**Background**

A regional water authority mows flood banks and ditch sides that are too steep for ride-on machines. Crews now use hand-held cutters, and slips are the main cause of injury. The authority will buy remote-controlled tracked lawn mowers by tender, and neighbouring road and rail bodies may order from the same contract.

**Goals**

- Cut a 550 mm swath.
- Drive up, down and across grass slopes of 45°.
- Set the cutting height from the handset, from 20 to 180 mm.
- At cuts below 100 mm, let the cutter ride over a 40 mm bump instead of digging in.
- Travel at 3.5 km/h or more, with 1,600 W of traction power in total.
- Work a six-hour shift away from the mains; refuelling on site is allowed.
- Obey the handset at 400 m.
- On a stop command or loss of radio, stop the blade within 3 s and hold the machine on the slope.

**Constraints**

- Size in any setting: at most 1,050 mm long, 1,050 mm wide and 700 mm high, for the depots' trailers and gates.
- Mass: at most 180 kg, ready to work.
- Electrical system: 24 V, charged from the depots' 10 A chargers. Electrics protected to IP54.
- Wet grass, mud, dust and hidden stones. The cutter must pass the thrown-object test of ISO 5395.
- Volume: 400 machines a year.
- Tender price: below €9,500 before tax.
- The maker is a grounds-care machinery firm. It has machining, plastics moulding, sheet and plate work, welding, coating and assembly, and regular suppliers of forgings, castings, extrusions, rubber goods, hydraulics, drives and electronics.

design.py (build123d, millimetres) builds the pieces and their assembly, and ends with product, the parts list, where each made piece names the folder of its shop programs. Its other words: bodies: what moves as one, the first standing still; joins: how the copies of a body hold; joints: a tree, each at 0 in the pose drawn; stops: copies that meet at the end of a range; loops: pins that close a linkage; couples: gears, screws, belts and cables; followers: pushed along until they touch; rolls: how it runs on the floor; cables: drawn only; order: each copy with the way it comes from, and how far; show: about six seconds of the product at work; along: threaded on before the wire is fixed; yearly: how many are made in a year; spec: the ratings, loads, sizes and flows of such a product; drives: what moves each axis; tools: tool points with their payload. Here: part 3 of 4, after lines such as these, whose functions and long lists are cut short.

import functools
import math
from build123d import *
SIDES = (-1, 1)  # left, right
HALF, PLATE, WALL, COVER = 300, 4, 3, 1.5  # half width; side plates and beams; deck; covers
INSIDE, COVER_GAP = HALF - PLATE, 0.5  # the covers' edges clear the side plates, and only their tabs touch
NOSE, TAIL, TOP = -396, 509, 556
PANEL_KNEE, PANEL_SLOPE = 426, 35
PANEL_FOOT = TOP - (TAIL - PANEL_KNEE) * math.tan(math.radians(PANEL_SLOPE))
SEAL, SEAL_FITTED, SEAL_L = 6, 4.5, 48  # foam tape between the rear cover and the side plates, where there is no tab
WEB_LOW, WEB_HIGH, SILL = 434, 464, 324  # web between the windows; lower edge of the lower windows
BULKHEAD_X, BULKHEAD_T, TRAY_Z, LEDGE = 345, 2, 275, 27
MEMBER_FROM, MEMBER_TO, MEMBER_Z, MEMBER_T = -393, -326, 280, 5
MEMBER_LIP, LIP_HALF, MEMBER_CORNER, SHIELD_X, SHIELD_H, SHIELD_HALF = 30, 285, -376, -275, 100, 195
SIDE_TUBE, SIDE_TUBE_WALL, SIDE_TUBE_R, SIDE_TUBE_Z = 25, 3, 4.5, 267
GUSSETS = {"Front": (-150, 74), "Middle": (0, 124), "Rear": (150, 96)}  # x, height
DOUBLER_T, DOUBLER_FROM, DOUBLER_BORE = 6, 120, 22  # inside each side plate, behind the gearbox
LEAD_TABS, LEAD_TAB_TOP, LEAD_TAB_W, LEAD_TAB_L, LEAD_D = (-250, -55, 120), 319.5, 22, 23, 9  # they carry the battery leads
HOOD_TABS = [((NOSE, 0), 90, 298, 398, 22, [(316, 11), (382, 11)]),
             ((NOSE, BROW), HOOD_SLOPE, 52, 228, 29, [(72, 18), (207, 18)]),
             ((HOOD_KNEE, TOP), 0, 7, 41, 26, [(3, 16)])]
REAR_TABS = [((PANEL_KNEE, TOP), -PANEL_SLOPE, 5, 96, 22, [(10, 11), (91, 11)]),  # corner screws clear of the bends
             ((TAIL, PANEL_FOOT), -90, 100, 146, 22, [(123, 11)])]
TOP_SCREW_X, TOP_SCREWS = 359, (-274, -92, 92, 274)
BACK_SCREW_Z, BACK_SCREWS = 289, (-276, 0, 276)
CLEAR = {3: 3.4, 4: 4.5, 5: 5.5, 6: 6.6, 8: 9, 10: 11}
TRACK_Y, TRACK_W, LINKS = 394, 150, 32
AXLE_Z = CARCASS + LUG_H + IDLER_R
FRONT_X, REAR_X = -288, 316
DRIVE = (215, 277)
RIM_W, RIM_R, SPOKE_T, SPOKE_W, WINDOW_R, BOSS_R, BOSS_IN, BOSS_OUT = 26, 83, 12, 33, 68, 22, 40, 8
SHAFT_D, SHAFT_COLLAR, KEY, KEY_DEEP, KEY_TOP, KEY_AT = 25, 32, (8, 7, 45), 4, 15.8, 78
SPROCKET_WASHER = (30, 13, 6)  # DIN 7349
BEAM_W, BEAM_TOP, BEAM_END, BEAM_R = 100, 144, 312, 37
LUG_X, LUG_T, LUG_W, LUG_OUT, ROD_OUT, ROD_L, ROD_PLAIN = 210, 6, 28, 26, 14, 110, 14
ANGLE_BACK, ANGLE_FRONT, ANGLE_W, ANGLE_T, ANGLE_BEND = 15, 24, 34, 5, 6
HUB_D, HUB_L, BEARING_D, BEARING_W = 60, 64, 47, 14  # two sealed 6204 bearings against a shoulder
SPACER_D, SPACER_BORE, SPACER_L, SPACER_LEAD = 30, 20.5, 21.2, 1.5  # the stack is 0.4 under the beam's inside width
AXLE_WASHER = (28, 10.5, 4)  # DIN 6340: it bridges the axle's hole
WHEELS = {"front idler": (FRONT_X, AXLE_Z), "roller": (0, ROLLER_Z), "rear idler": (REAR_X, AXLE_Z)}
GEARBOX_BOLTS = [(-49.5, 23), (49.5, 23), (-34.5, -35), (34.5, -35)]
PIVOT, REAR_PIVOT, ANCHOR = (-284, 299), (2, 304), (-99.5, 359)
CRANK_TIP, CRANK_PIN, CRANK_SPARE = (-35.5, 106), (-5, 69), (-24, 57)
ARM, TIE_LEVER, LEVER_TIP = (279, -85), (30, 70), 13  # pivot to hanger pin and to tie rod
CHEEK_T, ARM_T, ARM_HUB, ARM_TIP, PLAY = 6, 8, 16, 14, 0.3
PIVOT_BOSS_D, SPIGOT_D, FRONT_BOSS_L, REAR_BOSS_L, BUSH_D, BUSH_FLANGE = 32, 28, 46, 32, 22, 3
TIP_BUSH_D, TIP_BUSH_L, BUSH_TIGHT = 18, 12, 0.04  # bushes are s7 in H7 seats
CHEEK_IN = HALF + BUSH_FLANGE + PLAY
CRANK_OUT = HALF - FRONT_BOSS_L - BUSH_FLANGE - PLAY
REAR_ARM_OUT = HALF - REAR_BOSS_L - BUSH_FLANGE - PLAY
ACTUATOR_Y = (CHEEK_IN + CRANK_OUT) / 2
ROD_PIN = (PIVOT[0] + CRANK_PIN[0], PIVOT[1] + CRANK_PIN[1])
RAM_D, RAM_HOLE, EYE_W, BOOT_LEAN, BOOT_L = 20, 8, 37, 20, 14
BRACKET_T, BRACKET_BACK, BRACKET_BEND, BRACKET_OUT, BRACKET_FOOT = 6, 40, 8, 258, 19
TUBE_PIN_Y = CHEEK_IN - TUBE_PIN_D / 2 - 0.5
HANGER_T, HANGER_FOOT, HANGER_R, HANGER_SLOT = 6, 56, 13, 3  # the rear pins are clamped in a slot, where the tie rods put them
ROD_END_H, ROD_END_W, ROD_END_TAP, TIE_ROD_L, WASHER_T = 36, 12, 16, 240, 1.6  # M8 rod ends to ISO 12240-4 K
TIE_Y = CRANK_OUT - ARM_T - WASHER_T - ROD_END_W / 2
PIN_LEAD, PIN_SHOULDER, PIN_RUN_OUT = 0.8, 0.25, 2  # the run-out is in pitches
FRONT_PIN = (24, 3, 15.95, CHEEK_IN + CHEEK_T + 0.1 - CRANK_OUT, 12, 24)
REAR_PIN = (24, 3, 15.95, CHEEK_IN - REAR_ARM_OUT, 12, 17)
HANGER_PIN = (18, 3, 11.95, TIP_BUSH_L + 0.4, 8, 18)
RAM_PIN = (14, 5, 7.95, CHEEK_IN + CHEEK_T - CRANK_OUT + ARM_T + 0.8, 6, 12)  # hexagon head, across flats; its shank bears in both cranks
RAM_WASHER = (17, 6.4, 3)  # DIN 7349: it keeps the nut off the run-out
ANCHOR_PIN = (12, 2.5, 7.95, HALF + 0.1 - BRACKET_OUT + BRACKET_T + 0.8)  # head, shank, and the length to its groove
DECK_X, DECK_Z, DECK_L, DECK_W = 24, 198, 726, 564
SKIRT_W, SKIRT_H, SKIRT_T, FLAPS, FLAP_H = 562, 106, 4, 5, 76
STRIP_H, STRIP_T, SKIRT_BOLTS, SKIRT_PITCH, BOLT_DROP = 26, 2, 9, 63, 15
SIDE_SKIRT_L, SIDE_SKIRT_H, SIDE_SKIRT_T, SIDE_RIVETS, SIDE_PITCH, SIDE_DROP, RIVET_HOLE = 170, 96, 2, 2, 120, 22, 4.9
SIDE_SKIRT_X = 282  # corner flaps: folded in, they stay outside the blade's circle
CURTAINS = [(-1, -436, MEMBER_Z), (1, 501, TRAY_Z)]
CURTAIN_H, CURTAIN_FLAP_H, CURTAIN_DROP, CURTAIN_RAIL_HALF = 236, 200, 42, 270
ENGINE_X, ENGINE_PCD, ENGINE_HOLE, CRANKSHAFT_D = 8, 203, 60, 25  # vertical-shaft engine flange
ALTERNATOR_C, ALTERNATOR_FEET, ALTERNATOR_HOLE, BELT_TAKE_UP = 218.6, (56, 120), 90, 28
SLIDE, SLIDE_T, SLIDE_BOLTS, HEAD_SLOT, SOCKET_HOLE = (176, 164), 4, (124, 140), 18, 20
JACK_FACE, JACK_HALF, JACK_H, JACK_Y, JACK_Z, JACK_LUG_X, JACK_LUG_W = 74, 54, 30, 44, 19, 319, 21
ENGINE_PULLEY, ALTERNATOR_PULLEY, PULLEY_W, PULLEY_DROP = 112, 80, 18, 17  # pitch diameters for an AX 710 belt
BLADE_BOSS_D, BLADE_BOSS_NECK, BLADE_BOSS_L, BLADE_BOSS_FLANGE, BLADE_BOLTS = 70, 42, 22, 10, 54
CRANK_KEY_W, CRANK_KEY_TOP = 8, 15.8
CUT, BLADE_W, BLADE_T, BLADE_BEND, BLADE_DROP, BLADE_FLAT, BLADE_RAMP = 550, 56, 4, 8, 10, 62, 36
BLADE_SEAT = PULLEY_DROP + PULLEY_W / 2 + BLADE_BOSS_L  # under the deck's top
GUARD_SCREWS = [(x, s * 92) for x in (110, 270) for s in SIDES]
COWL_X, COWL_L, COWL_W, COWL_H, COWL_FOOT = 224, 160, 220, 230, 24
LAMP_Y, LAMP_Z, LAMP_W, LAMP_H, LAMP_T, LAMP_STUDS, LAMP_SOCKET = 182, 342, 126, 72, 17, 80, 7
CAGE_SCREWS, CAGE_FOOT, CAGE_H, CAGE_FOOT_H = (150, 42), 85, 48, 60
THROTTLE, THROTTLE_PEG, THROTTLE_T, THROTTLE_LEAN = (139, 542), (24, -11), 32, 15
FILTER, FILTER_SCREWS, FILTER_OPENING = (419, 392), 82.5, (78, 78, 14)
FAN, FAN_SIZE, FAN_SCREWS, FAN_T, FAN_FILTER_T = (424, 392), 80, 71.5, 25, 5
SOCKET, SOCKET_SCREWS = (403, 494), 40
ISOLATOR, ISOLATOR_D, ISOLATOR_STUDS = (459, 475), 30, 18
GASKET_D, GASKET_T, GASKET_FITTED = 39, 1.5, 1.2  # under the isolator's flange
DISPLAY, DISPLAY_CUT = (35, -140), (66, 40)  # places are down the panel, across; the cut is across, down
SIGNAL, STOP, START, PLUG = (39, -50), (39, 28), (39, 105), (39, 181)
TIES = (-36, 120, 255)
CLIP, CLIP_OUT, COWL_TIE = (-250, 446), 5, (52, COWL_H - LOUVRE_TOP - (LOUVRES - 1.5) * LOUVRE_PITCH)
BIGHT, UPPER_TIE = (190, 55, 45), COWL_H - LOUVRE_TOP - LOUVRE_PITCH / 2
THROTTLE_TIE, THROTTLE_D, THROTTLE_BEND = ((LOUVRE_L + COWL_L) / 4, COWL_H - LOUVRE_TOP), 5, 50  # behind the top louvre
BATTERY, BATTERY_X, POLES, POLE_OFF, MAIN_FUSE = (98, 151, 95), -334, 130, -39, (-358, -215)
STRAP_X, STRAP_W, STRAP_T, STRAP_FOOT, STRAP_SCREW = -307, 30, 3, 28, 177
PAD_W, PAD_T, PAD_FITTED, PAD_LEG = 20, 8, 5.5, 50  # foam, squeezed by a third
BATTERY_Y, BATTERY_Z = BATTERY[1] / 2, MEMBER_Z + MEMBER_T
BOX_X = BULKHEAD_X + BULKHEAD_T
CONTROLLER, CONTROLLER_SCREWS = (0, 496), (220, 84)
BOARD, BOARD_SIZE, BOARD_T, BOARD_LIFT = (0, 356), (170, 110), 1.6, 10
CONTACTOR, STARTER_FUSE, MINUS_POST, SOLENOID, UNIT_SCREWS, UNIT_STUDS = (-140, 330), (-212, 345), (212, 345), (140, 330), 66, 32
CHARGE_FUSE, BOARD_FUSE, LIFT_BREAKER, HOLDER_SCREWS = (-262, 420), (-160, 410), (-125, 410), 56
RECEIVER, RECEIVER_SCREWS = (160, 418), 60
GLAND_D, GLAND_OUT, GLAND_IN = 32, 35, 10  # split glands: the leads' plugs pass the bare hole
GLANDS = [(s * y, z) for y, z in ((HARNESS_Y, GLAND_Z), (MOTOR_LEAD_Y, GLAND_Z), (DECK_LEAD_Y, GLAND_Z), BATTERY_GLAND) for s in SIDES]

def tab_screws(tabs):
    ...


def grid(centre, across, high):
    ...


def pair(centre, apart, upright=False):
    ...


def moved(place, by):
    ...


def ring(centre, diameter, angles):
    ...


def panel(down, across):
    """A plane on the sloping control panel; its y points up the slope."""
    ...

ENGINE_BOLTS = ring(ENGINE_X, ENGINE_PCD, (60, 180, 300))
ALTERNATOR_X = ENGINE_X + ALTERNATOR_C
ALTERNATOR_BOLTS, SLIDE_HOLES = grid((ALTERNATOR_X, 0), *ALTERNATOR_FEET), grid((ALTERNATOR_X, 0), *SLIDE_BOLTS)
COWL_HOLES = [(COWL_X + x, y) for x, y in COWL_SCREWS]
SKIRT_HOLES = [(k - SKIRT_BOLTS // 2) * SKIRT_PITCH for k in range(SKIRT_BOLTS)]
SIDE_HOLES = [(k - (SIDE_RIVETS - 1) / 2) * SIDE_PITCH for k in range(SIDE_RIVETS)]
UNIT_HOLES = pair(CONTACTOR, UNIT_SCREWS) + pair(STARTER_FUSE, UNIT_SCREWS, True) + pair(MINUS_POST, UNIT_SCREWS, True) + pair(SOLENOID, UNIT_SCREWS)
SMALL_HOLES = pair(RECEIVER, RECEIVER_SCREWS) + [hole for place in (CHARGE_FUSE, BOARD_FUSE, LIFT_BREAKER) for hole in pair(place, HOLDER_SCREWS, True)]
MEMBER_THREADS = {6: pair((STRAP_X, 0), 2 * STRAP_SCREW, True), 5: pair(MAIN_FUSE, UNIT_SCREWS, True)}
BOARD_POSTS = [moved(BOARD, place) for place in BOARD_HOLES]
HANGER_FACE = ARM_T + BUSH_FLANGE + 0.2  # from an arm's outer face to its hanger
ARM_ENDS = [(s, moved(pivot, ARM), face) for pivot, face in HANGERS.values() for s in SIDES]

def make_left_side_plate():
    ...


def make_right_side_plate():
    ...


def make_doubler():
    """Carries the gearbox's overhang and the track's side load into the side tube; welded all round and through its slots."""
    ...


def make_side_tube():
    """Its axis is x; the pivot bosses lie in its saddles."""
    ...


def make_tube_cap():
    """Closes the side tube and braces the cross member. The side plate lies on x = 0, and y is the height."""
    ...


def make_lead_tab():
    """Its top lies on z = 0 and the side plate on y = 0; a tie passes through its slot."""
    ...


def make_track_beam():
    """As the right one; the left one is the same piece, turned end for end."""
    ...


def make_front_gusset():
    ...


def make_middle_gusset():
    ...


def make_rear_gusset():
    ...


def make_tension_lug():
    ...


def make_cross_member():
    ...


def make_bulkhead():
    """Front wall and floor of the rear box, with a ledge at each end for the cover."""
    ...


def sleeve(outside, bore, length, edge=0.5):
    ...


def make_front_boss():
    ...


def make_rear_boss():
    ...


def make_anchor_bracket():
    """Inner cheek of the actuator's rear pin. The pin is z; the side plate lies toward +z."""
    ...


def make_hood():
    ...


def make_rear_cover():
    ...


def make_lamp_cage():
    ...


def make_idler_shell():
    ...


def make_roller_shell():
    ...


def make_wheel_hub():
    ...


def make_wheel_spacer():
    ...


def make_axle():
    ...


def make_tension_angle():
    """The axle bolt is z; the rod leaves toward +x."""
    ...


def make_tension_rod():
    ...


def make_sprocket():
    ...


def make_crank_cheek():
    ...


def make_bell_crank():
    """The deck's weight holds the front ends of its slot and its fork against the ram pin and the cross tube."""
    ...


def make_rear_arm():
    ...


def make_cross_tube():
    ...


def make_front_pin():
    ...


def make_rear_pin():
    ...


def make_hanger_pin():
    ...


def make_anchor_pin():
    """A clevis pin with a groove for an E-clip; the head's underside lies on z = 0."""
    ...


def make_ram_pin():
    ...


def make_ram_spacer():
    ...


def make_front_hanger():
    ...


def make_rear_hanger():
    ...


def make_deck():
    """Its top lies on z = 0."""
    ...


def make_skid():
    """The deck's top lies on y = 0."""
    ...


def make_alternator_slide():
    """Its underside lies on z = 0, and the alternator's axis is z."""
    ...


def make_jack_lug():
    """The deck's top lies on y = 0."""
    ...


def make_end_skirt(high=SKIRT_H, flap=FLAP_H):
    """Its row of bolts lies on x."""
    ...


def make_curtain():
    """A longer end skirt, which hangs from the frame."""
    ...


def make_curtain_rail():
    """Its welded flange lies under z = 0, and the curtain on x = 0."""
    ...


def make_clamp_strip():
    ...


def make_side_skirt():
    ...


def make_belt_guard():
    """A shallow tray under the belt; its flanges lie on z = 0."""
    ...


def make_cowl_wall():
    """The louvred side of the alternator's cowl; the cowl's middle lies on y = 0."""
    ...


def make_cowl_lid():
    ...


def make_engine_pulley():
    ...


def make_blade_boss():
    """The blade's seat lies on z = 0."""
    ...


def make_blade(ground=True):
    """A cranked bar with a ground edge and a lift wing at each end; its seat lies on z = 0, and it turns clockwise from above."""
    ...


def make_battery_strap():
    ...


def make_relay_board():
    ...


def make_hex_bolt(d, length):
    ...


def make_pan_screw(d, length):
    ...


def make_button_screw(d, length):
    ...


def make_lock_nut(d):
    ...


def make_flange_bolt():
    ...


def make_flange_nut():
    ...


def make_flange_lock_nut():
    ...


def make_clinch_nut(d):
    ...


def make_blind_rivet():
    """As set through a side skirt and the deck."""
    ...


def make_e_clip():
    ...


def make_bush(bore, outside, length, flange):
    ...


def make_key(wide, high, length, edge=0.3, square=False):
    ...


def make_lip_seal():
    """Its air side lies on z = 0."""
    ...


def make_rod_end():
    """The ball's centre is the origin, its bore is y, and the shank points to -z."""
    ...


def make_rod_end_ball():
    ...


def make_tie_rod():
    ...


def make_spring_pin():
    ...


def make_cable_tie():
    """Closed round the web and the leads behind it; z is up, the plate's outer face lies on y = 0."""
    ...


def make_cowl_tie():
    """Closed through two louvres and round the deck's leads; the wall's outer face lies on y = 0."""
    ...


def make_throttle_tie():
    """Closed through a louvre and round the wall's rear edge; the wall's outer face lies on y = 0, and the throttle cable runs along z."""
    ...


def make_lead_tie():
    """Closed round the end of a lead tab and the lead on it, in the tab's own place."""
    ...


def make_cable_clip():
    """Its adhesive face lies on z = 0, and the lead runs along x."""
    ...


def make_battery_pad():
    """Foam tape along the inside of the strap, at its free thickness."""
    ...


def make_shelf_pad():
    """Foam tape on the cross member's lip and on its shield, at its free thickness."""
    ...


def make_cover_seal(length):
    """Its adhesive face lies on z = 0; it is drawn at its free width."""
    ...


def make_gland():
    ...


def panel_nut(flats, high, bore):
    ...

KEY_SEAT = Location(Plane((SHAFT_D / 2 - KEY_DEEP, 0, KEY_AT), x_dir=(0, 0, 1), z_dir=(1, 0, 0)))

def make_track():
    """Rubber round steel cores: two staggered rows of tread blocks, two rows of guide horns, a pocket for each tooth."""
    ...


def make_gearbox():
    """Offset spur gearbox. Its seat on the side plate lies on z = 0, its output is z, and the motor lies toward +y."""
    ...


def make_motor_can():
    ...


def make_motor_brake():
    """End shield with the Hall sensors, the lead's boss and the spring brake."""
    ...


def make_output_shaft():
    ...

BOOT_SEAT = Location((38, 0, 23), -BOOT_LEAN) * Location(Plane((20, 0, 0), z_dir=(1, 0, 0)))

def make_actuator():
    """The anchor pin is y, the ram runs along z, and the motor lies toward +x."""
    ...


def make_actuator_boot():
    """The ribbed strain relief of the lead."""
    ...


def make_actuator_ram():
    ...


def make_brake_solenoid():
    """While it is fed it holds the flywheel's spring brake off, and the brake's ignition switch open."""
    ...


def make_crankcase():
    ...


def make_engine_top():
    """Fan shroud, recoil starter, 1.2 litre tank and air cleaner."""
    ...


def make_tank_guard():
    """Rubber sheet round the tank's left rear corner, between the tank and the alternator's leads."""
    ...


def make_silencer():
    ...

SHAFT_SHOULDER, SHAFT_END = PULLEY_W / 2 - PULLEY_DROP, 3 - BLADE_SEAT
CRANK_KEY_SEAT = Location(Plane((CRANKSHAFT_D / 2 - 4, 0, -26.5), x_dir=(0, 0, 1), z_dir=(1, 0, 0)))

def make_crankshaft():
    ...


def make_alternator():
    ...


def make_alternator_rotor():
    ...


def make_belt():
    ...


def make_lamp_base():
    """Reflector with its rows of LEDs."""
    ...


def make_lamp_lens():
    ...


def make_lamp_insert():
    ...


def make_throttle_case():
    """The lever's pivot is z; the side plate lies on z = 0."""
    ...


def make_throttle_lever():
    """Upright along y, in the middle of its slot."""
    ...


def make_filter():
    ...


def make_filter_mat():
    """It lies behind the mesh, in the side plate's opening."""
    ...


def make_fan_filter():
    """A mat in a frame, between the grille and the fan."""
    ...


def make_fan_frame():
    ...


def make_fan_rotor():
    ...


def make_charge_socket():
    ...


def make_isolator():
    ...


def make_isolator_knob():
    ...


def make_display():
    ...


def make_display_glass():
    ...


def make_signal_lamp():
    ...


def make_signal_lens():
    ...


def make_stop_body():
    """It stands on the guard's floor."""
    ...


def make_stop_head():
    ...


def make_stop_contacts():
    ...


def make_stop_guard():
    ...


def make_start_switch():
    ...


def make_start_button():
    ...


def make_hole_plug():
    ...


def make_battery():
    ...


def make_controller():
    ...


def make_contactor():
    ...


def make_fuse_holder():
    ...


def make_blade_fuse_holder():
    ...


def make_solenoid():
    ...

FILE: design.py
def make_receiver():
    with BuildPart() as unit:
        with BuildSketch():
            SlotOverall(RECEIVER_SCREWS + 10, 12)
        extrude(amount=2)
        with BuildSketch():
            RectangleRounded(48, 30, 3)
        extrude(amount=16)
        with GridLocations(RECEIVER_SCREWS, 0, 2, 1):
            Hole(CLEAR[3] / 2)
    return unit.part


# ---------------------------------------------------------------- places

def at(origin, z_dir=(0, 0, 1), x_dir=None):
    return Location(Plane(origin, x_dir=x_dir, z_dir=z_dir))


def outward(s, place, y, way=1):
    """On side s at (x, z), y from the middle; z points outward (inward if way is -1) and y up."""
    return at((place[0], s * y, place[1]), (0, s * way, 0), (-s * way, 0, 0))


def flat(s, place, y):
    """For a plate drawn in (x, z), with its middle y from the machine's."""
    return at((place[0], s * y, place[1]), (0, -1, 0), (1, 0, 0))


def in_box(place, lift=0):
    return at((BOX_X + lift, *place), (1, 0, 0), (0, 1, 0))


def in_bay(place):
    return at((BULKHEAD_X, *place), (-1, 0, 0), (0, -1, 0))


def on_nose(place, lift=0, way=1):
    return at((NOSE - lift, *place), (-way, 0, 0), (0, -way, 0))


def on_panel(place, lift=0, turn=0):
    return Location(panel(*place)) * Location((0, 0, lift), (turn, 0, 0))


def under_deck(place, drop):
    return at((*place, DECK_Z - drop), (0, 0, -1), (1, 0, 0))


RAM_WAY = Vector(ROD_PIN[0] - ANCHOR[0], 0, ROD_PIN[1] - ANCHOR[1]).normalized()
RAM_UP = Vector(RAM_WAY.Z, 0, -RAM_WAY.X)
HUBS = [(s, place) for s in SIDES for place in WHEELS.values()]
LEGS = [(s, e, k) for s in SIDES for e in SIDES for k in (1, -1)]  # side; front or rear; outer or inner leg of the beam
END_X = {-1: FRONT_X, 1: REAR_X}
TIE_WAY, TIE_L = Vector(REAR_PIVOT[0] - PIVOT[0], 0, REAR_PIVOT[1] - PIVOT[1]).normalized(), math.dist(PIVOT, REAR_PIVOT)
TIE_PIN, REAR_TIE_PIN = moved(PIVOT, TIE_LEVER), moved(REAR_PIVOT, TIE_LEVER)
RAM_SHOULDER = CHEEK_IN + CHEEK_T - RAM_PIN[3]
TAB_SCREWS = [(s, place) for tabs in (HOOD_TABS, REAR_TABS) for s in SIDES for place in tab_screws(tabs)]
LAMPS = pair((0, LAMP_Z), 2 * LAMP_Y)
CAGE_HOLES = [place for lamp in LAMPS for place in grid(lamp, *CAGE_SCREWS)]


def on_leg(s, e, k, x, out):
    """On a leg of a track beam, so far out from it; x points to the beam's middle."""
    return at((x, s * (TRACK_Y + k * (BEAM_W / 2 + out)), AXLE_Z), (0, s * k, 0), (-e, 0, 0))


def rod_end_at(s, e):
    """At the front or rear end of a tie rod; z points away from the rod."""
    x, z = TIE_PIN if e < 0 else REAR_TIE_PIN
    return at((x, s * TIE_Y, z), TIE_WAY * e, (-TIE_WAY.Z, 0, TIE_WAY.X))


def actuator_at(s):
    return at((ANCHOR[0], s * ACTUATOR_Y, ANCHOR[1]), RAM_WAY, RAM_UP)


if __name__ == "__main__":
    beam, lug, angle, rod, flange_nut = make_track_beam(), make_tension_lug(), make_tension_angle(), make_tension_rod(), make_flange_nut()
    front_gusset, middle_gusset, rear_gusset = make_front_gusset(), make_middle_gusset(), make_rear_gusset()
    front_boss, rear_boss, bracket, doubler = make_front_boss(), make_rear_boss(), make_anchor_bracket(), make_doubler()
    hub, idler_shell, roller_shell, spacer, axle = make_wheel_hub(), make_idler_shell(), make_roller_shell(), make_wheel_spacer(), make_axle()
    inner_ring, outer_ring, lip_seal = sleeve(28.6, 20, BEARING_W, 0), sleeve(BEARING_D, 29, BEARING_W, 0.3), make_lip_seal()
    axle_bolt, axle_washer, side_tube, tube_cap = make_hex_bolt(10, 25), sleeve(*AXLE_WASHER, 0), make_side_tube(), make_tube_cap()
    gearbox, can, brake, shaft, sprocket, track = make_gearbox(), make_motor_can(), make_motor_brake(), make_output_shaft(), make_sprocket(), make_track()
    key, sprocket_washer, sprocket_nut = make_key(*KEY, square=True), sleeve(*SPROCKET_WASHER, 0), make_flange_lock_nut()
    gearbox_bolt, short_bolt_m8, washer_m8 = make_button_screw(8, 20), make_hex_bolt(8, 16), sleeve(16, 8.4, WASHER_T, 0)
    rod_end, rod_ball, tie_rod, jam_nut, thin_nut = make_rod_end(), make_rod_end_ball(), make_tie_rod(), panel_nut(13, 4, 8), panel_nut(18, 6, 12)
    front_tie_bolt, rear_tie_bolt, boot, skid = make_hex_bolt(8, 35), make_hex_bolt(8, 45), make_actuator_boot(), make_skid()
    lead_tab, lead_tie, holder, shelf_pad = make_lead_tab(), make_lead_tie(), make_blade_fuse_holder(), make_shelf_pad()
    pivot_bush, tip_bush = make_bush(16, BUSH_D, 16, 28), make_bush(12, TIP_BUSH_D, TIP_BUSH_L, 24)
    cheek, bell_crank, rear_arm, spring_pin = make_crank_cheek(), make_bell_crank(), make_rear_arm(), make_spring_pin()
    front_pin, rear_pin, hanger_pin, anchor_pin, ram_pin = make_front_pin(), make_rear_pin(), make_hanger_pin(), make_anchor_pin(), make_ram_pin()
    nut_m12, nut_m8, nut_m6, nut_m4 = make_lock_nut(12), make_lock_nut(8), make_lock_nut(6), make_lock_nut(4)
    ram_washer, e_clip, rivet, clinch_m5, clinch_nut = sleeve(*RAM_WASHER, 0), make_e_clip(), make_blind_rivet(), make_clinch_nut(5), make_clinch_nut(6)
    cowl_tie, cable_clip, fuse_holder, short_screw_m3 = make_cowl_tie(), make_cable_clip(), make_fuse_holder(), make_pan_screw(3, 6)
    actuator, ram, ram_spacer, front_hanger, rear_hanger = make_actuator(), make_actuator_ram(), make_ram_spacer(), make_front_hanger(), make_rear_hanger()
    end_skirt, strip, side_skirt, flange_bolt = make_end_skirt(), make_clamp_strip(), make_side_skirt(), make_flange_bolt()
    screw_m6, screw_m5, screw_m4, screw_m3 = make_pan_screw(6, 10), make_pan_screw(5, 10), make_pan_screw(4, 8), make_pan_screw(3, 8)
    tab_screw, cover_screw, fan_screw = make_button_screw(6, 12), make_button_screw(6, 10), make_pan_screw(4, 40)
    standoff, tie = sleeve(4.2, 3, BULKHEAD_T + BOARD_LIFT, 0), make_cable_tie()
    lamp_base, lamp_lens, lamp_insert, cage = make_lamp_base(), make_lamp_lens(), make_lamp_insert(), make_lamp_cage()
    gland, gland_nut, battery, cowl_wall = make_gland(), panel_nut(41, 7, GLAND_D), make_battery(), make_cowl_wall()
    engine, alternator = at((ENGINE_X, 0, DECK_Z)), at((ALTERNATOR_X, 0, DECK_Z + SLIDE_T))
    drives = [outward(s, DRIVE, HALF) for s in SIDES]
    deck_ends = [at((DECK_X + e * DECK_L / 2, 0, DECK_Z - BOLT_DROP), (e, 0, 0), (0, e, 0)) for e in SIDES]
    curtain_ends = [at((x, 0, z - CURTAIN_DROP), (e, 0, 0), (0, e, 0)) for e, x, z in CURTAINS]
    skirt_ends, curtain, curtain_rail = deck_ends + curtain_ends, make_curtain(), make_curtain_rail()
    deck_corners = [outward(s, (DECK_X + e * SIDE_SKIRT_X, DECK_Z - SIDE_DROP), DECK_W / 2) for s in SIDES for e in SIDES]
    lead_tabs = [at((x, s * INSIDE, LEAD_TAB_TOP), x_dir=(-s, 0, 0)) for s in SIDES for x in LEAD_TABS]
    rod_ends = [rod_end_at(s, e) for s in SIDES for e in SIDES]
    short_seal, long_seal, seal_y = make_cover_seal(SEAL_L), make_cover_seal(2 * SEAL_L), INSIDE - SEAL_FITTED + SEAL / 2
    under_top = lambda s, x: at((x, s * seal_y, TOP - COVER), (0, 0, -1), (1, 0, 0))
    under_back = lambda s, z: at((TAIL - COVER, s * seal_y, z), (-1, 0, 0), (0, 0, 1))
    gusset_at = lambda s, name: at((GUSSETS[name][0], s * HALF, BEAM_TOP + PLATE), (s, 0, 0), (0, s, 0))

    assembly = Compound(children=[
        Location((0, -HALF, 0)) * make_left_side_plate(),  # Left side plate-1
        Location((0, HALF, 0)) * make_right_side_plate(),  # Right side plate-1
        Location((0, 0, 0)) * make_bulkhead(),  # Bulkhead-1
        Location((0, 0, 0)) * make_cross_member(),  # Cross member-1
        *[flat(s, (0, 0), INSIDE - DOUBLER_T / 2) * doubler for s in SIDES],  # Doubler
        *[Location((0, s * (INSIDE - SIDE_TUBE / 2), SIDE_TUBE_Z + SIDE_TUBE / 2)) * side_tube for s in SIDES],  # Side tube
        *[at((MEMBER_TO + MEMBER_T / 2, s * INSIDE, 0), (s, 0, 0), (0, s, 0)) * tube_cap for s in SIDES],  # Tube cap
        *[place * lead_tab for place in lead_tabs],  # Lead tab
        *[Location((0, s * TRACK_Y, 0), 90 - 90 * s) * beam for s in SIDES],  # Track beam
        *[gusset_at(s, "Front") * front_gusset for s in SIDES],  # Front gusset
        *[gusset_at(s, "Middle") * middle_gusset for s in SIDES],  # Middle gusset
        *[gusset_at(s, "Rear") * rear_gusset for s in SIDES],  # Rear gusset
        *[on_leg(s, e, k, e * LUG_X, 0) * Rot(0, -90, 0) * lug for s, e, k in LEGS],  # Tension lug
        *[outward(s, PIVOT, HALF, -1) * front_boss for s in SIDES],  # Front boss
        *[outward(s, REAR_PIVOT, HALF, -1) * rear_boss for s in SIDES],  # Rear boss
        *[at((ANCHOR[0], s * BRACKET_OUT, ANCHOR[1]), (0, s, 0), (1, 0, 0)) * bracket for s in SIDES],  # Anchor bracket

        *[outward(s, place, TRACK_Y) * hub for s, place in HUBS],  # Wheel hub
        *[outward(s, place, TRACK_Y, k) * idler_shell for s, place in HUBS if place[0] for k in (1, -1)],  # Idler shell
        *[outward(s, place, TRACK_Y, k) * roller_shell for s, place in HUBS if not place[0] for k in (1, -1)],  # Roller shell
        *[outward(s, place, TRACK_Y + k * SPACER_L / 2, k) * outer_ring for s, place in HUBS for k in (1, -1)],  # Bearing outer ring
        *[outward(s, place, TRACK_Y + k * SPACER_L / 2, k) * inner_ring for s, place in HUBS for k in (1, -1)],  # Bearing inner ring
        *[outward(s, place, TRACK_Y + k * HUB_L / 2, -k) * lip_seal for s, place in HUBS for k in (1, -1)],  # Wheel seal
        *[outward(s, place, TRACK_Y - SPACER_L / 2 + k * (SPACER_L + BEARING_W)) * spacer for s, place in HUBS for k in (1, 0, -1)],  # Wheel spacer
        *[outward(s, place, TRACK_Y) * axle for s, place in HUBS],  # Axle
        *[on_leg(s, e, k, END_X[e], 0) * angle for s, e, k in LEGS],  # Tension angle
        *[on_leg(s, e, k, END_X[e] - e * ANGLE_FRONT, ROD_OUT) * Rot(0, 90, 0) * rod for s, e, k in LEGS],  # Tension rod
        *[on_leg(s, e, k, e * (LUG_X + n * LUG_T / 2), ROD_OUT) * Rot(0, -90 * n, 0) * flange_nut for s, e, k in LEGS for n in (1, -1)],  # Tension nut
        *[on_leg(s, e, k, END_X[e], ANGLE_T) * axle_bolt for s, e, k in LEGS],  # Idler bolt
        *[outward(s, WHEELS["roller"], TRACK_Y + k * BEAM_W / 2, k) * axle_washer for s in SIDES for k in (1, -1)],  # Roller washer
        *[outward(s, WHEELS["roller"], TRACK_Y + k * (BEAM_W / 2 + AXLE_WASHER[2]), k) * axle_bolt for s in SIDES for k in (1, -1)],  # Roller bolt

        *[place * gearbox for place in drives],  # Gearbox
        *[place * can for place in drives],  # Drive motor
        *[place * brake for place in drives],  # Motor brake
        *[flat(s, DRIVE, HALF) * Rot(90 + 90 * s, 0, 0) * shaft for s in SIDES],  # Output shaft
        *[flat(s, DRIVE, HALF) * Rot(90 + 90 * s, 0, 0) * KEY_SEAT * key for s in SIDES],  # Sprocket key
        *[outward(s, moved(DRIVE, place), INSIDE, -1) * gearbox_bolt for s in SIDES for place in GEARBOX_BOLTS],  # Gearbox bolt
        *[flat(s, DRIVE, TRACK_Y) * Rot(90 + 90 * s, 0, 0) * sprocket for s in SIDES],  # Sprocket
        *[outward(s, DRIVE, TRACK_Y + BOSS_OUT) * sprocket_washer for s in SIDES],  # Sprocket washer
        *[outward(s, DRIVE, TRACK_Y + BOSS_OUT + SPROCKET_WASHER[2]) * sprocket_nut for s in SIDES],  # Sprocket nut
        *[flat(s, (0, 0), TRACK_Y) * track for s in SIDES],  # Track

        *[outward(s, place, y, way) * pivot_bush for s in SIDES for place, length in ((PIVOT, FRONT_BOSS_L), (REAR_PIVOT, REAR_BOSS_L)) for y, way in ((HALF, 1), (HALF - length, -1))],  # Pivot bush
        *[flat(s, PIVOT, CHEEK_IN + CHEEK_T / 2) * cheek for s in SIDES],  # Crank cheek
        *[flat(s, PIVOT, CRANK_OUT - ARM_T / 2) * bell_crank for s in SIDES],  # Bell crank
        *[flat(s, REAR_PIVOT, REAR_ARM_OUT - ARM_T / 2) * rear_arm for s in SIDES],  # Rear arm
        flat(1, moved(PIVOT, CRANK_TIP), 0) * make_cross_tube(),  # Cross tube-1
        *[flat(s, moved(PIVOT, CRANK_TIP), TUBE_PIN_Y) * Rot(0, 90, 0) * spring_pin for s in SIDES],  # Spring pin
        *[outward(s, PIVOT, CRANK_OUT + FRONT_PIN[3]) * front_pin for s in SIDES],  # Front pin
        *[outward(s, REAR_PIVOT, REAR_ARM_OUT + REAR_PIN[3]) * rear_pin for s in SIDES],  # Rear pin
        *[outward(s, PIVOT, CRANK_OUT - ARM_T, -1) * nut_m12 for s in SIDES],  # Pivot nut
        *[outward(s, REAR_PIVOT, REAR_ARM_OUT - ARM_T, -1) * thin_nut for s in SIDES],  # Rear pin nut
        *[outward(s, place, face - ARM_T, -1) * tip_bush for s, place, face in ARM_ENDS],  # Arm bush
        *[outward(s, place, face - HANGER_FACE + HANGER_PIN[3]) * hanger_pin for s, place, face in ARM_ENDS],  # Hanger pin
        *[outward(s, place, face - HANGER_FACE - HANGER_T, -1) * nut_m8 for s, place, face in ARM_ENDS],  # Hanger nut
        *[rod_end_at(s, -1) * Pos(0, 0, (TIE_ROD_L - TIE_L) / 2) * tie_rod for s in SIDES],  # Tie rod
        *[place * rod_end for place in rod_ends],  # Rod end
        *[place * rod_ball for place in rod_ends],  # Rod end ball
        *[place * Pos(0, 0, -ROD_END_H) * Rot(180, 0, 0) * jam_nut for place in rod_ends],  # Jam nut
        *[outward(s, TIE_PIN, CRANK_OUT) * front_tie_bolt for s in SIDES],  # Front tie bolt
        *[outward(s, REAR_TIE_PIN, REAR_ARM_OUT) * rear_tie_bolt for s in SIDES],  # Rear tie bolt
        *[outward(s, TIE_PIN, TIE_Y + ROD_END_W / 2) * washer_m8 for s in SIDES],  # Tie washer
        *[outward(s, place, TIE_Y - ROD_END_W / 2, -1) * nut_m8 for s in SIDES for place in (TIE_PIN, REAR_TIE_PIN)],  # Tie nut
        *[actuator_at(s) * actuator for s in SIDES],  # Actuator
        *[actuator_at(s) * BOOT_SEAT * boot for s in SIDES],  # Actuator boot
        *[at((ROD_PIN[0], s * ACTUATOR_Y, ROD_PIN[1]), RAM_WAY, RAM_UP) * ram for s in SIDES],  # Actuator ram
        *[outward(s, ANCHOR, HALF + 0.1) * anchor_pin for s in SIDES],  # Anchor pin
        *[outward(s, ANCHOR, HALF + 0.08 - ANCHOR_PIN[3], -1) * e_clip for s in SIDES],  # Anchor clip
        *[outward(s, ROD_PIN, RAM_SHOULDER + RAM_PIN[3]) * ram_pin for s in SIDES],  # Ram pin
        *[outward(s, place, y, k) * ram_spacer for s in SIDES for place, y, k in ((ROD_PIN, ACTUATOR_Y + RAM_D / 2 + 0.1, 1), (ROD_PIN, ACTUATOR_Y - RAM_D / 2 - 0.1, -1), (REAR_TIE_PIN, TIE_Y + ROD_END_W / 2, 1))],  # Ram spacer
        *[outward(s, ROD_PIN, RAM_SHOULDER, -1) * ram_washer for s in SIDES],  # Ram washer
        *[outward(s, ROD_PIN, RAM_SHOULDER - RAM_WASHER[2], -1) * nut_m6 for s in SIDES],  # Ram nut

        Location((0, 0, DECK_Z)) * make_deck(),  # Deck-1
        *[flat(s, place, face - HANGER_FACE - HANGER_T / 2) * front_hanger for s, place, face in ARM_ENDS[:2]],  # Front hanger
        *[flat(s, place, face - HANGER_FACE - HANGER_T / 2) * rear_hanger for s, place, face in ARM_ENDS[2:]],  # Rear hanger
        *[outward(s, (DECK_X, DECK_Z), DECK_W / 2) * skid for s in SIDES],  # Skid
        at((JACK_LUG_X, JACK_Y, DECK_Z), (1, 0, 0), (0, 1, 0)) * make_jack_lug(),  # Jack lug-1
        *[place * end_skirt for place in deck_ends],  # End skirt
        *[place * Pos(0, 0, SKIRT_T) * strip for place in skirt_ends],  # Clamp strip
        *[place * Pos(y, 0, SKIRT_T + STRIP_T) * flange_bolt for place in skirt_ends for y in SKIRT_HOLES],  # Skirt bolt
        *[place * Pos(y, 0, -WALL) * Rot(180, 0, 0) * nut_m6 for place in skirt_ends for y in SKIRT_HOLES],  # Skirt nut
        *[place * curtain for place in curtain_ends],  # Curtain
        *[Location((x, 0, z), 90 - 90 * e) * curtain_rail for e, x, z in CURTAINS],  # Curtain rail
        *[place * side_skirt for place in deck_corners],  # Side skirt
        *[place * Pos(x, 0, SIDE_SKIRT_T) * rivet for place in deck_corners for x in SIDE_HOLES],  # Skirt rivet
        engine * make_crankcase(),  # Crankcase-1
        engine * make_engine_top(),  # Engine shroud-1
        engine * make_tank_guard(),  # Tank guard-1
        engine * make_silencer(),  # Silencer-1
        engine * make_brake_solenoid(),  # Brake solenoid-1
        engine * make_crankshaft(),  # Crankshaft-1
        *[under_deck(place, WALL) * short_bolt_m8 for place in ENGINE_BOLTS],  # Engine bolt
        engine * CRANK_KEY_SEAT * make_key(CRANK_KEY_W, 7, 32),  # Crankshaft key-1
        engine * Pos(0, 0, -PULLEY_DROP) * make_engine_pulley(),  # Engine pulley-1
        engine * Pos(0, 0, -BLADE_SEAT) * make_blade_boss(),  # Blade boss-1
        engine * Pos(0, 0, -BLADE_SEAT) * Rot(0, 0, 90) * make_blade(),  # Blade-1
        under_deck((ENGINE_X, 0), BLADE_SEAT + BLADE_T) * sleeve(30, 10.5, 2.5, 0),  # Blade washer-1
        under_deck((ENGINE_X, 0), BLADE_SEAT + BLADE_T + 2.5) * make_hex_bolt(10, 35),  # Blade bolt-1
        *[under_deck(place, BLADE_SEAT + BLADE_T) * short_bolt_m8 for place in pair((ENGINE_X, 0), BLADE_BOLTS, True)],  # Drive bolt
        alternator * make_alternator(),  # Alternator-1
        alternator * make_alternator_rotor(),  # Alternator rotor-1
        alternator * Pos(0, 0, -SLIDE_T) * make_alternator_slide(),  # Alternator slide-1
        *[under_deck(place, 0) * short_bolt_m8 for place in ALTERNATOR_BOLTS],  # Alternator bolt
        *[Location((*place, DECK_Z + SLIDE_T)) * flange_bolt for place in SLIDE_HOLES],  # Slide bolt
        *[under_deck(place, WALL) * clinch_nut for place in SLIDE_HOLES],  # Slide nut
        at((JACK_LUG_X + LUG_T / 2, JACK_Y, DECK_Z + JACK_Z), (1, 0, 0)) * make_hex_bolt(6, 30),  # Jack screw-1
        engine * Pos(0, 0, -PULLEY_DROP) * make_belt(),  # Belt-1
        Location((0, 0, DECK_Z - WALL)) * make_belt_guard(),  # Belt guard-1
        *[under_deck(place, WALL + COVER) * screw_m6 for place in GUARD_SCREWS],  # Guard screw
        *[Location((*place, DECK_Z)) * clinch_nut for place in GUARD_SCREWS],  # Guard nut
        *[Location((COWL_X, 0, DECK_Z), turn) * cowl_wall for turn in (0, 180)],  # Cowl wall
        Location((COWL_X, 0, DECK_Z + COWL_H - COVER)) * make_cowl_lid(),  # Cowl lid-1
        *[Location((*place, DECK_Z + COVER)) * screw_m6 for place in COWL_HOLES],  # Cowl screw
        *[under_deck(place, WALL) * clinch_nut for place in COWL_HOLES],  # Cowl nut
        *[Location((COWL_X, 0, DECK_Z), turn) * Pos(COWL_TIE[0], -COWL_W / 2, COWL_TIE[1]) * cowl_tie for turn in (0, 180)],  # Cowl tie
        Location((COWL_X + COWL_TIE[0], COWL_W / 2, DECK_Z + UPPER_TIE), 180) * cowl_tie,  # Cowl tie-3
        Location((COWL_X + THROTTLE_TIE[0], -COWL_W / 2, DECK_Z + THROTTLE_TIE[1])) * make_throttle_tie(),  # Throttle tie-1

        *[in_bay(place) * gland for place in GLANDS],  # Gland
        *[in_box(place) * gland_nut for place in GLANDS],  # Gland nut
        in_box(CONTROLLER) * make_controller(),  # Motor controller-1
        *[in_bay(place) * screw_m6 for place in grid(CONTROLLER, *CONTROLLER_SCREWS)],  # Controller screw
        *[in_box(place, -BULKHEAD_T) * standoff for place in BOARD_POSTS],  # Standoff
        in_box(BOARD, BOARD_LIFT) * make_relay_board(),  # Relay board-1
        *[in_box(place, BOARD_LIFT + BOARD_T) * screw_m3 for place in BOARD_POSTS],  # Board screw
        in_box(CONTACTOR) * make_contactor(),  # Contactor-1
        in_box(MINUS_POST) * fuse_holder,  # Minus post-1
        in_box(STARTER_FUSE) * fuse_holder,  # Starter fuse-1
        in_box(CHARGE_FUSE) * holder,  # Charge fuse-1
        in_box(BOARD_FUSE) * holder,  # Board fuse-1
        in_box(LIFT_BREAKER) * holder,  # Lift breaker-1
        in_box(SOLENOID) * make_solenoid(),  # Starter solenoid-1
        *[in_box(place, 3) * screw_m5 for place in UNIT_HOLES],  # Unit screw
        *[in_bay(place) * clinch_m5 for place in UNIT_HOLES],  # Unit nut
        in_box(RECEIVER) * make_receiver(),  # Receiver-1
        *[in_box(place, 2) * short_screw_m3 for place in SMALL_HOLES],  # Holder screw
        Location((*MAIN_FUSE, BATTERY_Z)) * fuse_holder,  # Main fuse-1
        *[Location((*place, BATTERY_Z + 3)) * screw_m5 for place in MEMBER_THREADS[5]],  # Fuse screw
        *[at((x - e * MEMBER_T, 0, MEMBER_Z + high - PAD_W / 2), (-e, 0, 0), (0, 1, 0)) * shelf_pad for e, x, high in ((-1, MEMBER_FROM, MEMBER_LIP), (1, SHIELD_X, SHIELD_H / 2))],  # Shelf pad

        *[Location((BATTERY_X, s * BATTERY_Y, BATTERY_Z)) * battery for s in SIDES],  # Battery
        Location((STRAP_X, 0, BATTERY_Z)) * make_battery_pad(),  # Battery pad-1
        Location((STRAP_X, 0, BATTERY_Z)) * make_battery_strap(),  # Battery strap-1
        *[Location((*place, BATTERY_Z + STRAP_T)) * screw_m6 for place in MEMBER_THREADS[6]],  # Strap screw
        *[place * lead_tie for place in lead_tabs],  # Lead tie
        outward(1, FAN, INSIDE, -1) * make_fan_filter(),  # Fan filter-1
        outward(1, FAN, INSIDE - FAN_FILTER_T, -1) * make_fan_frame(),  # Fan-1
        outward(1, FAN, INSIDE - FAN_FILTER_T, -1) * make_fan_rotor(),  # Fan rotor-1
        *[outward(1, place, HALF) * fan_screw for place in grid(FAN, FAN_SCREWS, FAN_SCREWS)],  # Fan screw
        *[outward(1, place, INSIDE - FAN_FILTER_T - FAN_T, -1) * nut_m4 for place in grid(FAN, FAN_SCREWS, FAN_SCREWS)],  # Fan nut
        outward(-1, FILTER, HALF) * make_filter(),  # Air filter-1
        outward(-1, FILTER, HALF) * make_filter_mat(),  # Filter mat-1
        *[outward(-1, place, HALF + 3) * screw_m4 for place in grid(FILTER, FILTER_SCREWS, FILTER_SCREWS)],  # Filter screw
        outward(-1, SOCKET, HALF) * make_charge_socket(),  # Charging socket-1
        *[outward(-1, place, HALF + 2.5) * screw_m3 for place in pair(SOCKET, SOCKET_SCREWS)],  # Socket screw
        outward(-1, ISOLATOR, HALF) * make_isolator(),  # Isolator-1
        outward(-1, ISOLATOR, HALF) * make_isolator_knob(),  # Isolator knob-1
        outward(-1, ISOLATOR, HALF) * sleeve(GASKET_D, ISOLATOR_D, GASKET_T, 0),  # Isolator gasket-1
        outward(-1, ISOLATOR, INSIDE, -1) * panel_nut(36, 6, ISOLATOR_D),  # Isolator nut-1
        outward(-1, THROTTLE, HALF) * make_throttle_case(),  # Throttle case-1
        outward(-1, THROTTLE, HALF + THROTTLE_T / 2) * Rot(0, 0, -THROTTLE_LEAN) * make_throttle_lever(),  # Throttle lever-1
        outward(-1, THROTTLE, HALF + THROTTLE_T - 1.5) * make_pan_screw(6, 45),  # Throttle screw-1
        outward(-1, THROTTLE, INSIDE, -1) * nut_m6,  # Throttle nut-1
        *[at((x, s * HALF, WEB_LOW), x_dir=(-s, 0, 0)) * tie for s in SIDES for x in TIES],  # Cable tie
        *[outward(s, CLIP, INSIDE, -1) * cable_clip for s in SIDES],  # Cable clip

        Location((0, 0, 0)) * make_hood(),  # Hood-1
        Location((0, 0, 0)) * make_rear_cover(),  # Rear cover-1
        *[place * short_seal for s in SIDES for place in (under_top(s, PANEL_KNEE - SEAL_L / 2 - 3), under_back(s, TRAY_Z + LEDGE + SEAL_L / 2 + 1))],  # Short cover seal
        *[under_back(s, PANEL_FOOT - SEAL_L - 3) * long_seal for s in SIDES],  # Long cover seal
        *[outward(s, place, INSIDE - COVER, -1) * clinch_nut for s, place in TAB_SCREWS],  # Tab nut
        *[outward(s, place, HALF) * tab_screw for s, place in TAB_SCREWS],  # Tab screw
        *[Location((TOP_SCREW_X, y, TOP)) * cover_screw for y in TOP_SCREWS],  # Top screw
        *[at((TOP_SCREW_X, y, TOP - COVER - BULKHEAD_T), (0, 0, -1)) * clinch_nut for y in TOP_SCREWS],  # Top nut
        *[at((TAIL, y, BACK_SCREW_Z), (1, 0, 0)) * cover_screw for y in BACK_SCREWS],  # Back screw
        *[at((TAIL - COVER - BULKHEAD_T, y, BACK_SCREW_Z), (-1, 0, 0)) * clinch_nut for y in BACK_SCREWS],  # Back nut
        *[on_nose(place) * lamp_base for place in LAMPS],  # Lamp
        *[on_nose(place) * lamp_lens for place in LAMPS],  # Lamp lens
        *[on_nose(place) * lamp_insert for place in LAMPS],  # Lamp insert
        *[on_nose(place, -COVER, -1) * screw_m4 for lamp in LAMPS for place in pair(lamp, LAMP_STUDS)],  # Lamp screw
        *[on_nose(place) * cage for place in LAMPS],  # Lamp cage
        *[on_nose(place, -COVER, -1) * clinch_nut for place in CAGE_HOLES],  # Cage nut
        *[on_nose(place, COVER) * cover_screw for place in CAGE_HOLES],  # Cage screw
        on_panel(DISPLAY) * make_display(),  # Display-1
        on_panel(DISPLAY) * make_display_glass(),  # Display glass-1
        on_panel(SIGNAL) * make_signal_lamp(),  # Signal lamp-1
        on_panel(SIGNAL) * make_signal_lens(),  # Signal lens-1
        on_panel(SIGNAL, -COVER, 180) * panel_nut(26, 5, 22),  # Signal nut-1
        on_panel(STOP) * make_stop_guard(),  # Stop guard-1
        on_panel(STOP, 2) * make_stop_body(),  # Stop switch-1
        on_panel(STOP, 2) * make_stop_head(),  # Stop head-1
        on_panel(STOP, -COVER, 180) * panel_nut(26, 6, 22),  # Stop nut-1
        on_panel(STOP, 2) * make_stop_contacts(),  # Stop contacts-1
        on_panel(START) * make_start_switch(),  # Start switch-1
        on_panel(START) * make_start_button(),  # Start button-1
        on_panel(START, -COVER, 180) * panel_nut(22, 3, 19),  # Start nut-1
        on_panel(PLUG) * make_hole_plug(),  # Hole plug-1
    ])


# ---------------------------------------------------------------- product

def made(name, material, finish, **more):
    return {name: {"folder": name.lower().replace(" ", "_"), "material": material, "finish": finish, **more}}


def bought(name, title, finish=None, material=None, grams=None, **more):
    given = {"finish": finish, "material": material, "grams": grams}
    return {name: {"bought": title, **{k: v for k, v in given.items() if v}, **more}}


def thread(male, d, pitch, place, z0, z1):
    return {"male": male, "d": d, "pitch": pitch, "from": [*place, z0], "to": [*place, z1]}


def tapped(d, start, way, depth):
    """A coarse thread in a made piece."""
    return {"male": False, "d": d, "pitch": COARSE[d], "from": list(start), "to": list(Vector(*start) + Vector(*way) * depth)}


def pin_thread(pin):
    return [thread(True, pin[4], COARSE[pin[4]], (0, 0), -pin[3] - pin[5], -pin[3] - PIN_RUN_OUT * COARSE[pin[4]])]


def names(piece, *numbers):
    return [f"{piece}-{n}" for n in numbers]


def first(piece, count):
    return names(piece, *range(1, count + 1))


def row(piece, n, count):
    return names(piece, *range(n * count + 1, (n + 1) * count + 1))


def put(copies, way=None, travel=60, **more):
    step = {"put": [copies] if isinstance(copies, str) else copies, **more}
    return {**step, "from": list(way), "travel": travel} if way else step


def group(name, *steps):
    return {"group": name, "steps": list(steps)}


COARSE = {3: 0.5, 4: 0.7, 5: 0.8, 6: 1, 8: 1.25, 10: 1.5, 12: 1.75}
RED, BLACK, ZINC, PLASTIC = "#d0121c paint", "black paint", "zinc steel", "black plastic"
BLACK_ZINC = "blackened steel"  # black zinc flake
S235, S355, DC01, C45, CHROMOLY = "mild steel S235", "structural steel S355", "steel DC01", "steel C45", "alloy steel 42CrMo4"
GEARMOTOR = "brushless gear motor 24 V 800 W, 3000 rpm, offset spur gearbox 30:1, shaft 25 mm, Hall sensors, spring brake, IP65"
ACTUATOR = "electric linear actuator 24 V, 1500 N, 6 mm/s, stroke 50, self-locking, with end switches, IP65"
ENGINE = "vertical-shaft petrol engine 224 cc, 4.5 kW, shaft 25 mm, 24 V starter, 1.2 l tank, flywheel spring brake 6 N m with ignition switch and 24 V release solenoid"
ALTERNATOR = "self-exciting alternator 28 V 70 A with regulator and A pulley 80 mm"
LAMP = "LED head lamp 24 V 5 W, 126 x 72, IP65, with brass inserts and a sealed socket"
GLAND = "split nylon gland M32 x 1.5 with a slit multi-hole insert and a split locknut, IP67"
STOP_UNIT = "emergency stop button 22 mm, 40 mm low head, twist release, 2 NC, IP65"
START_UNIT = "sealed starter button 19 mm, stainless, momentary, 24 V 3 A, IP65"
SIGNAL_UNIT = "signal lamp 22 mm, LED, 24 V, red, screw terminals, IP65"
ISOLATOR_UNIT = "battery isolator switch 48 V 200 A, M8 studs, auxiliary contact 10 A, panel mounting, with detent, IP65"
THROTTLE_UNIT = "throttle control with T lever and friction disc"
FAN_UNIT = "axial fan 80 x 80 x 25, 24 V 2.5 W, IP55"
FILTER_UNIT = "fan filter 92 mm with mesh and mat, IP54"
ROD_END = "rod end ISO 12240-4 series K, bore 8, tapped M8, with a PTFE liner"
FLANGE_BOLT = "hex flange bolt M6 x 16, class 8.8, yellow zinc plated, DIN 6921"
BEARING = "sealed ball bearing 6204-2RS, 20 x 47 x 14"
DISPLAY_UNIT = "battery gauge 24 V with LCD, snap-in, 72 x 46, IP65"
X, Y, Z = Vector(1, 0, 0), Vector(0, 1, 0), Vector(0, 0, 1)
PANEL_UP = panel(*STOP).z_dir
HAND = {-1: "left", 1: "right"}

pieces = {
    **made("Left side plate", S355, RED, threads=[tapped(d, (x, 0, z), Y, PLATE) for d, places in (
        (4, grid(FILTER, FILTER_SCREWS, FILTER_SCREWS)), (3, pair(SOCKET, SOCKET_SCREWS))) for x, z in places]),
    **made("Right side plate", S355, RED), **made("Doubler", S355, RED), **made("Side tube", S355, RED), **made("Tube cap", S235, RED), **made("Lead tab", S235, RED),
    **made("Bulkhead", S235, RED), **made("Cross member", S235, RED), **made("Track beam", S235, RED),
    **made("Front gusset", S235, RED), **made("Middle gusset", S235, RED), **made("Rear gusset", S235, RED), **made("Tension lug", S235, RED),
    **made("Front boss", S235, RED), **made("Rear boss", S235, RED), **made("Anchor bracket", S355, RED),
    **made("Hood", DC01, RED), **made("Rear cover", DC01, RED), **made("Lamp cage", DC01, RED),
    **made("Cowl wall", DC01, RED), **made("Cowl lid", DC01, RED),
    **made("Wheel hub", S235, ZINC), **made("Idler shell", DC01, ZINC), **made("Roller shell", DC01, ZINC),
    **made("Wheel spacer", S235, ZINC), **made("Axle", C45, ZINC), **made("Tension angle", S355, BLACK_ZINC),
    **made("Tension rod", S235, BLACK_ZINC, threads=[thread(True, 10, 1.5, (0, 0), ROD_PLAIN, ROD_L)]),
    **made("Sprocket", "ductile iron", BLACK),
    **made("Crank cheek", S235, BLACK), **made("Bell crank", S235, BLACK), **made("Rear arm", S235, BLACK), **made("Cross tube", S235, BLACK),
    **made("Front pin", C45, ZINC, threads=pin_thread(FRONT_PIN)), **made("Rear pin", C45, ZINC, threads=pin_thread(REAR_PIN)),
    **made("Hanger pin", C45, ZINC, threads=pin_thread(HANGER_PIN)), **made("Anchor pin", C45, ZINC),
    **made("Ram pin", CHROMOLY, BLACK_ZINC, threads=pin_thread(RAM_PIN)), **made("Ram spacer", S235, ZINC),
    **made("Deck", S235, BLACK), **made("Front hanger", S235, BLACK), **made("Rear hanger", S235, BLACK), **made("Clamp strip", S235, BLACK),
    **made("End skirt", "rubber NR", "black rubber"), **made("Side skirt", "rubber NR", "black rubber"),  # sheet with a fabric ply
    **made("Curtain", "rubber NR", "black rubber"), **made("Curtain rail", S235, RED),
    **made("Belt guard", DC01, BLACK), **made("Skid", S235, BLACK), **made("Jack lug", S235, BLACK), **made("Alternator slide", S235, BLACK),
    **made("Engine pulley", "aluminium 6061-T6", "aluminium"), **made("Blade boss", C45, ZINC), **made("Blade", CHROMOLY, BLACK),
    **made("Battery strap", S235, ZINC), **made("Relay board", "FR4", "green"),

    **bought("Track", "rubber track 150 x 60 x 32 with steel cores and cords", "#2a2a2c rubber", "rubber", 8500),
    **bought("Gearbox", GEARMOTOR, "aluminium", "aluminium and steel", 2400, threads=[thread(False, 8, 1.25, place, 0, 24) for place in GEARBOX_BOLTS]),
    **bought("Drive motor", GEARMOTOR, "dark grey paint", "steel and copper", 2900),
    **bought("Motor brake", GEARMOTOR, "aluminium", "aluminium and steel", 900),
    **bought("Output shaft", GEARMOTOR, "bright steel", "steel", 480, threads=[thread(True, 12, 1.75, (0, 0), TRACK_Y + BOSS_OUT - HALF, TRACK_Y + BOSS_OUT - HALF + SPROCKET_WASHER[2] + 16.5)]),
    **bought("Actuator", ACTUATOR, "aluminium", "aluminium and zinc", 720), **bought("Actuator ram", ACTUATOR, "aluminium", "aluminium", 130),
    **bought("Actuator boot", ACTUATOR, "black rubber", "rubber", 1),
    **bought("Crankcase", ENGINE, "aluminium", "aluminium and steel", 10500, threads=[thread(False, 8, 1.25, place, 0, 18) for place in ring(0, ENGINE_PCD, (60, 180, 300))]),
    **bought("Engine shroud", ENGINE, PLASTIC, "plastic, steel and petrol", 3200), **bought("Silencer", ENGINE, "blackened steel", "steel", 900),
    **bought("Brake solenoid", ENGINE, "yellow zinc steel", "steel and copper", 230),
    **bought("Crankshaft", ENGINE, "bright steel", "steel", 800, threads=[thread(False, 10, 1.5, (0, 0), SHAFT_END, SHAFT_END + 30)]),
    **bought("Alternator", ALTERNATOR, "aluminium", "aluminium and copper", 4700, threads=[thread(False, 8, 1.25, place, 0, 14) for place in grid((0, 0), *ALTERNATOR_FEET)]),
    **bought("Alternator rotor", ALTERNATOR, ZINC, "steel", 750),
    **bought("Belt", "cogged V-belt AX, 13 x 8, inside length 710", "black rubber", "rubber", 78, flexible=True),
    **bought("Battery", "sealed deep-cycle lead-acid battery 12 V 15 Ah, 151 x 98 x 95, with terminal boots", "dark grey plastic", "lead and ABS", 4600),
    **bought("Battery pad", "self-adhesive EPDM foam tape 20 x 8", "black rubber", "foam", 9),
    **bought("Shelf pad", "self-adhesive EPDM foam tape 20 x 8", "black rubber", "foam", 6),
    **bought("Tank guard", "self-adhesive nitrile rubber sheet 163 x 58 x 3", "black rubber", "rubber", 35),
    **bought("Short cover seal", "self-adhesive EPDM foam tape 6 x 6", "black rubber", "foam", 0.25),
    **bought("Long cover seal", "self-adhesive EPDM foam tape 6 x 6", "black rubber", "foam", 0.5),
    **bought("Motor controller", "two-channel brushless motor controller 24 V, 2 x 50 A, 2 x 80 A peak, with brake outputs and servo inputs, potted, IP65", "aluminium", "aluminium", 1100,
             threads=[thread(False, 6, 1, place, 0, 8) for place in grid((0, 0), *CONTROLLER_SCREWS)]),
    **bought("Contactor", "sealed main contactor, 24 V coil, 200 A", PLASTIC, "plastic and copper", 380),
    **bought("Main fuse", "fuse holder sealed to IP54, with lead grommets and bolt-down fuse 125 A 32 V, M8 studs", PLASTIC, "plastic and copper", 90),
    **bought("Starter fuse", "covered fuse holder with bolt-down fuse 100 A 32 V, M8 studs", PLASTIC, "plastic and copper", 90),
    **bought("Minus post", "insulated busbar with two M8 studs, 200 A", PLASTIC, "plastic and copper", 90),
    **bought("Board fuse", "splash-proof holder with blade fuse 5 A 32 V", PLASTIC, "plastic and copper", 20),
    **bought("Lift breaker", "splash-proof holder with self-resetting blade circuit breaker 7.5 A 28 V", PLASTIC, "plastic and copper", 22),
    **bought("Charge fuse", "splash-proof holder with blade fuse 10 A 32 V", PLASTIC, "plastic and copper", 20),
    **bought("Starter solenoid", "starter solenoid, 24 V coil, 100 A", "yellow zinc steel", "steel and copper", 220),
    **bought("Receiver", "sealed radio receiver 2.4 GHz, 10 channels, 5 V, 500 m, with fail-safe and its maker's handset", PLASTIC, "plastic", 25),
    **bought("Fan", FAN_UNIT, PLASTIC, "pbt", 50), **bought("Fan rotor", FAN_UNIT, "dark grey plastic", "pbt", 30),
    **bought("Air filter", FILTER_UNIT, PLASTIC, "plastic", 20), **bought("Filter mat", FILTER_UNIT, "black rubber", "foam", 1),
    **bought("Fan filter", "filter cassette 80 x 80 x 5 with mat, IP54", PLASTIC, "plastic", 10),
    **bought("Charging socket", "charging socket 24 V 10 A with hinged cap", PLASTIC, "plastic and brass", 25),
    **bought("Isolator", ISOLATOR_UNIT, PLASTIC, "pa6 and copper", 130, threads=[thread(True, ISOLATOR_D, 1.5, (0, 0), 0, -44)]),
    **bought("Isolator knob", ISOLATOR_UNIT, "red plastic", "pa6", 15),
    **bought("Isolator gasket", ISOLATOR_UNIT, "black rubber", "rubber EPDM", 1),
    **bought("Isolator nut", ISOLATOR_UNIT, PLASTIC, "pa6", 5, threads=[thread(False, ISOLATOR_D, 1.5, (0, 0), 0, 6)]),
    **bought("Throttle case", THROTTLE_UNIT, PLASTIC, "pa6", 90), **bought("Throttle lever", THROTTLE_UNIT, PLASTIC, "pa6 and steel", 40),
    **bought("Lamp", LAMP, "chrome", "abs", 70, threads=[thread(False, 4, 0.7, place, 0, 7.5) for place in pair((0, 0), LAMP_STUDS)]),
    **bought("Lamp lens", LAMP, "clear", "pc", 35), **bought("Lamp insert", LAMP, "red plastic", "pc", 10),
    **bought("Display", DISPLAY_UNIT, PLASTIC, "abs", 35), **bought("Display glass", DISPLAY_UNIT, "grey plastic", "glass", 3),
    **bought("Signal lamp", SIGNAL_UNIT, PLASTIC, "pa6", 14, threads=[thread(True, 22, 1.5, (0, 0), 0, -33)]),
    **bought("Signal lens", SIGNAL_UNIT, "red plastic", "pc", 4),
    **bought("Signal nut", SIGNAL_UNIT, PLASTIC, "pa6", 2, threads=[thread(False, 22, 1.5, (0, 0), 0, 5)]),
    **bought("Stop guard", "guard collar for a 22 mm emergency stop, 60 mm", "yellow plastic", "pa6", 16),
    **bought("Stop switch", STOP_UNIT, "yellow plastic", "pa6", 14, threads=[thread(True, 22, 1.5, (0, 0), -0.5, -13)]),
    **bought("Stop head", STOP_UNIT, "red plastic", "pa6", 14), **bought("Stop contacts", STOP_UNIT, "grey plastic", "pa6", 28),
    **bought("Stop nut", STOP_UNIT, "grey plastic", "pa6", 3, threads=[thread(False, 22, 1.5, (0, 0), 0, 6)]),
    **bought("Start switch", START_UNIT, "stainless steel", "stainless steel 304", 22, threads=[thread(True, 19, 1, (0, 0), 0, -30)]),
    **bought("Start button", START_UNIT, "stainless steel", "stainless steel 304", 4),
    **bought("Start nut", START_UNIT, "nickel", "brass", 4, threads=[thread(False, 19, 1, (0, 0), 0, 3)]),
    **bought("Hole plug", "sealing hole plug 22 mm, flat head 27", PLASTIC, "pa66", 2),
    **bought("Gland", GLAND, PLASTIC, "pa6", 34, threads=[thread(True, GLAND_D, 1.5, (0, 0), 0, -GLAND_IN)]),
    **bought("Gland nut", GLAND, PLASTIC, "pa6", 5, threads=[thread(False, GLAND_D, 1.5, (0, 0), 0, 7)]),
    **bought("Cable tie", "cable tie 4.8 x 200, nylon, 220 N", PLASTIC, "pa66", 1.5, flexible=True),
    **bought("Cowl tie", "cable tie 4.8 x 200, nylon, 220 N", PLASTIC, "pa66", 1.5, flexible=True),
    **bought("Throttle tie", "cable tie 4.8 x 200, nylon, 220 N", PLASTIC, "pa66", 1.5, flexible=True),
    **bought("Lead tie", "cable tie 4.8 x 200, nylon, 220 N", PLASTIC, "pa66", 1.5, flexible=True),
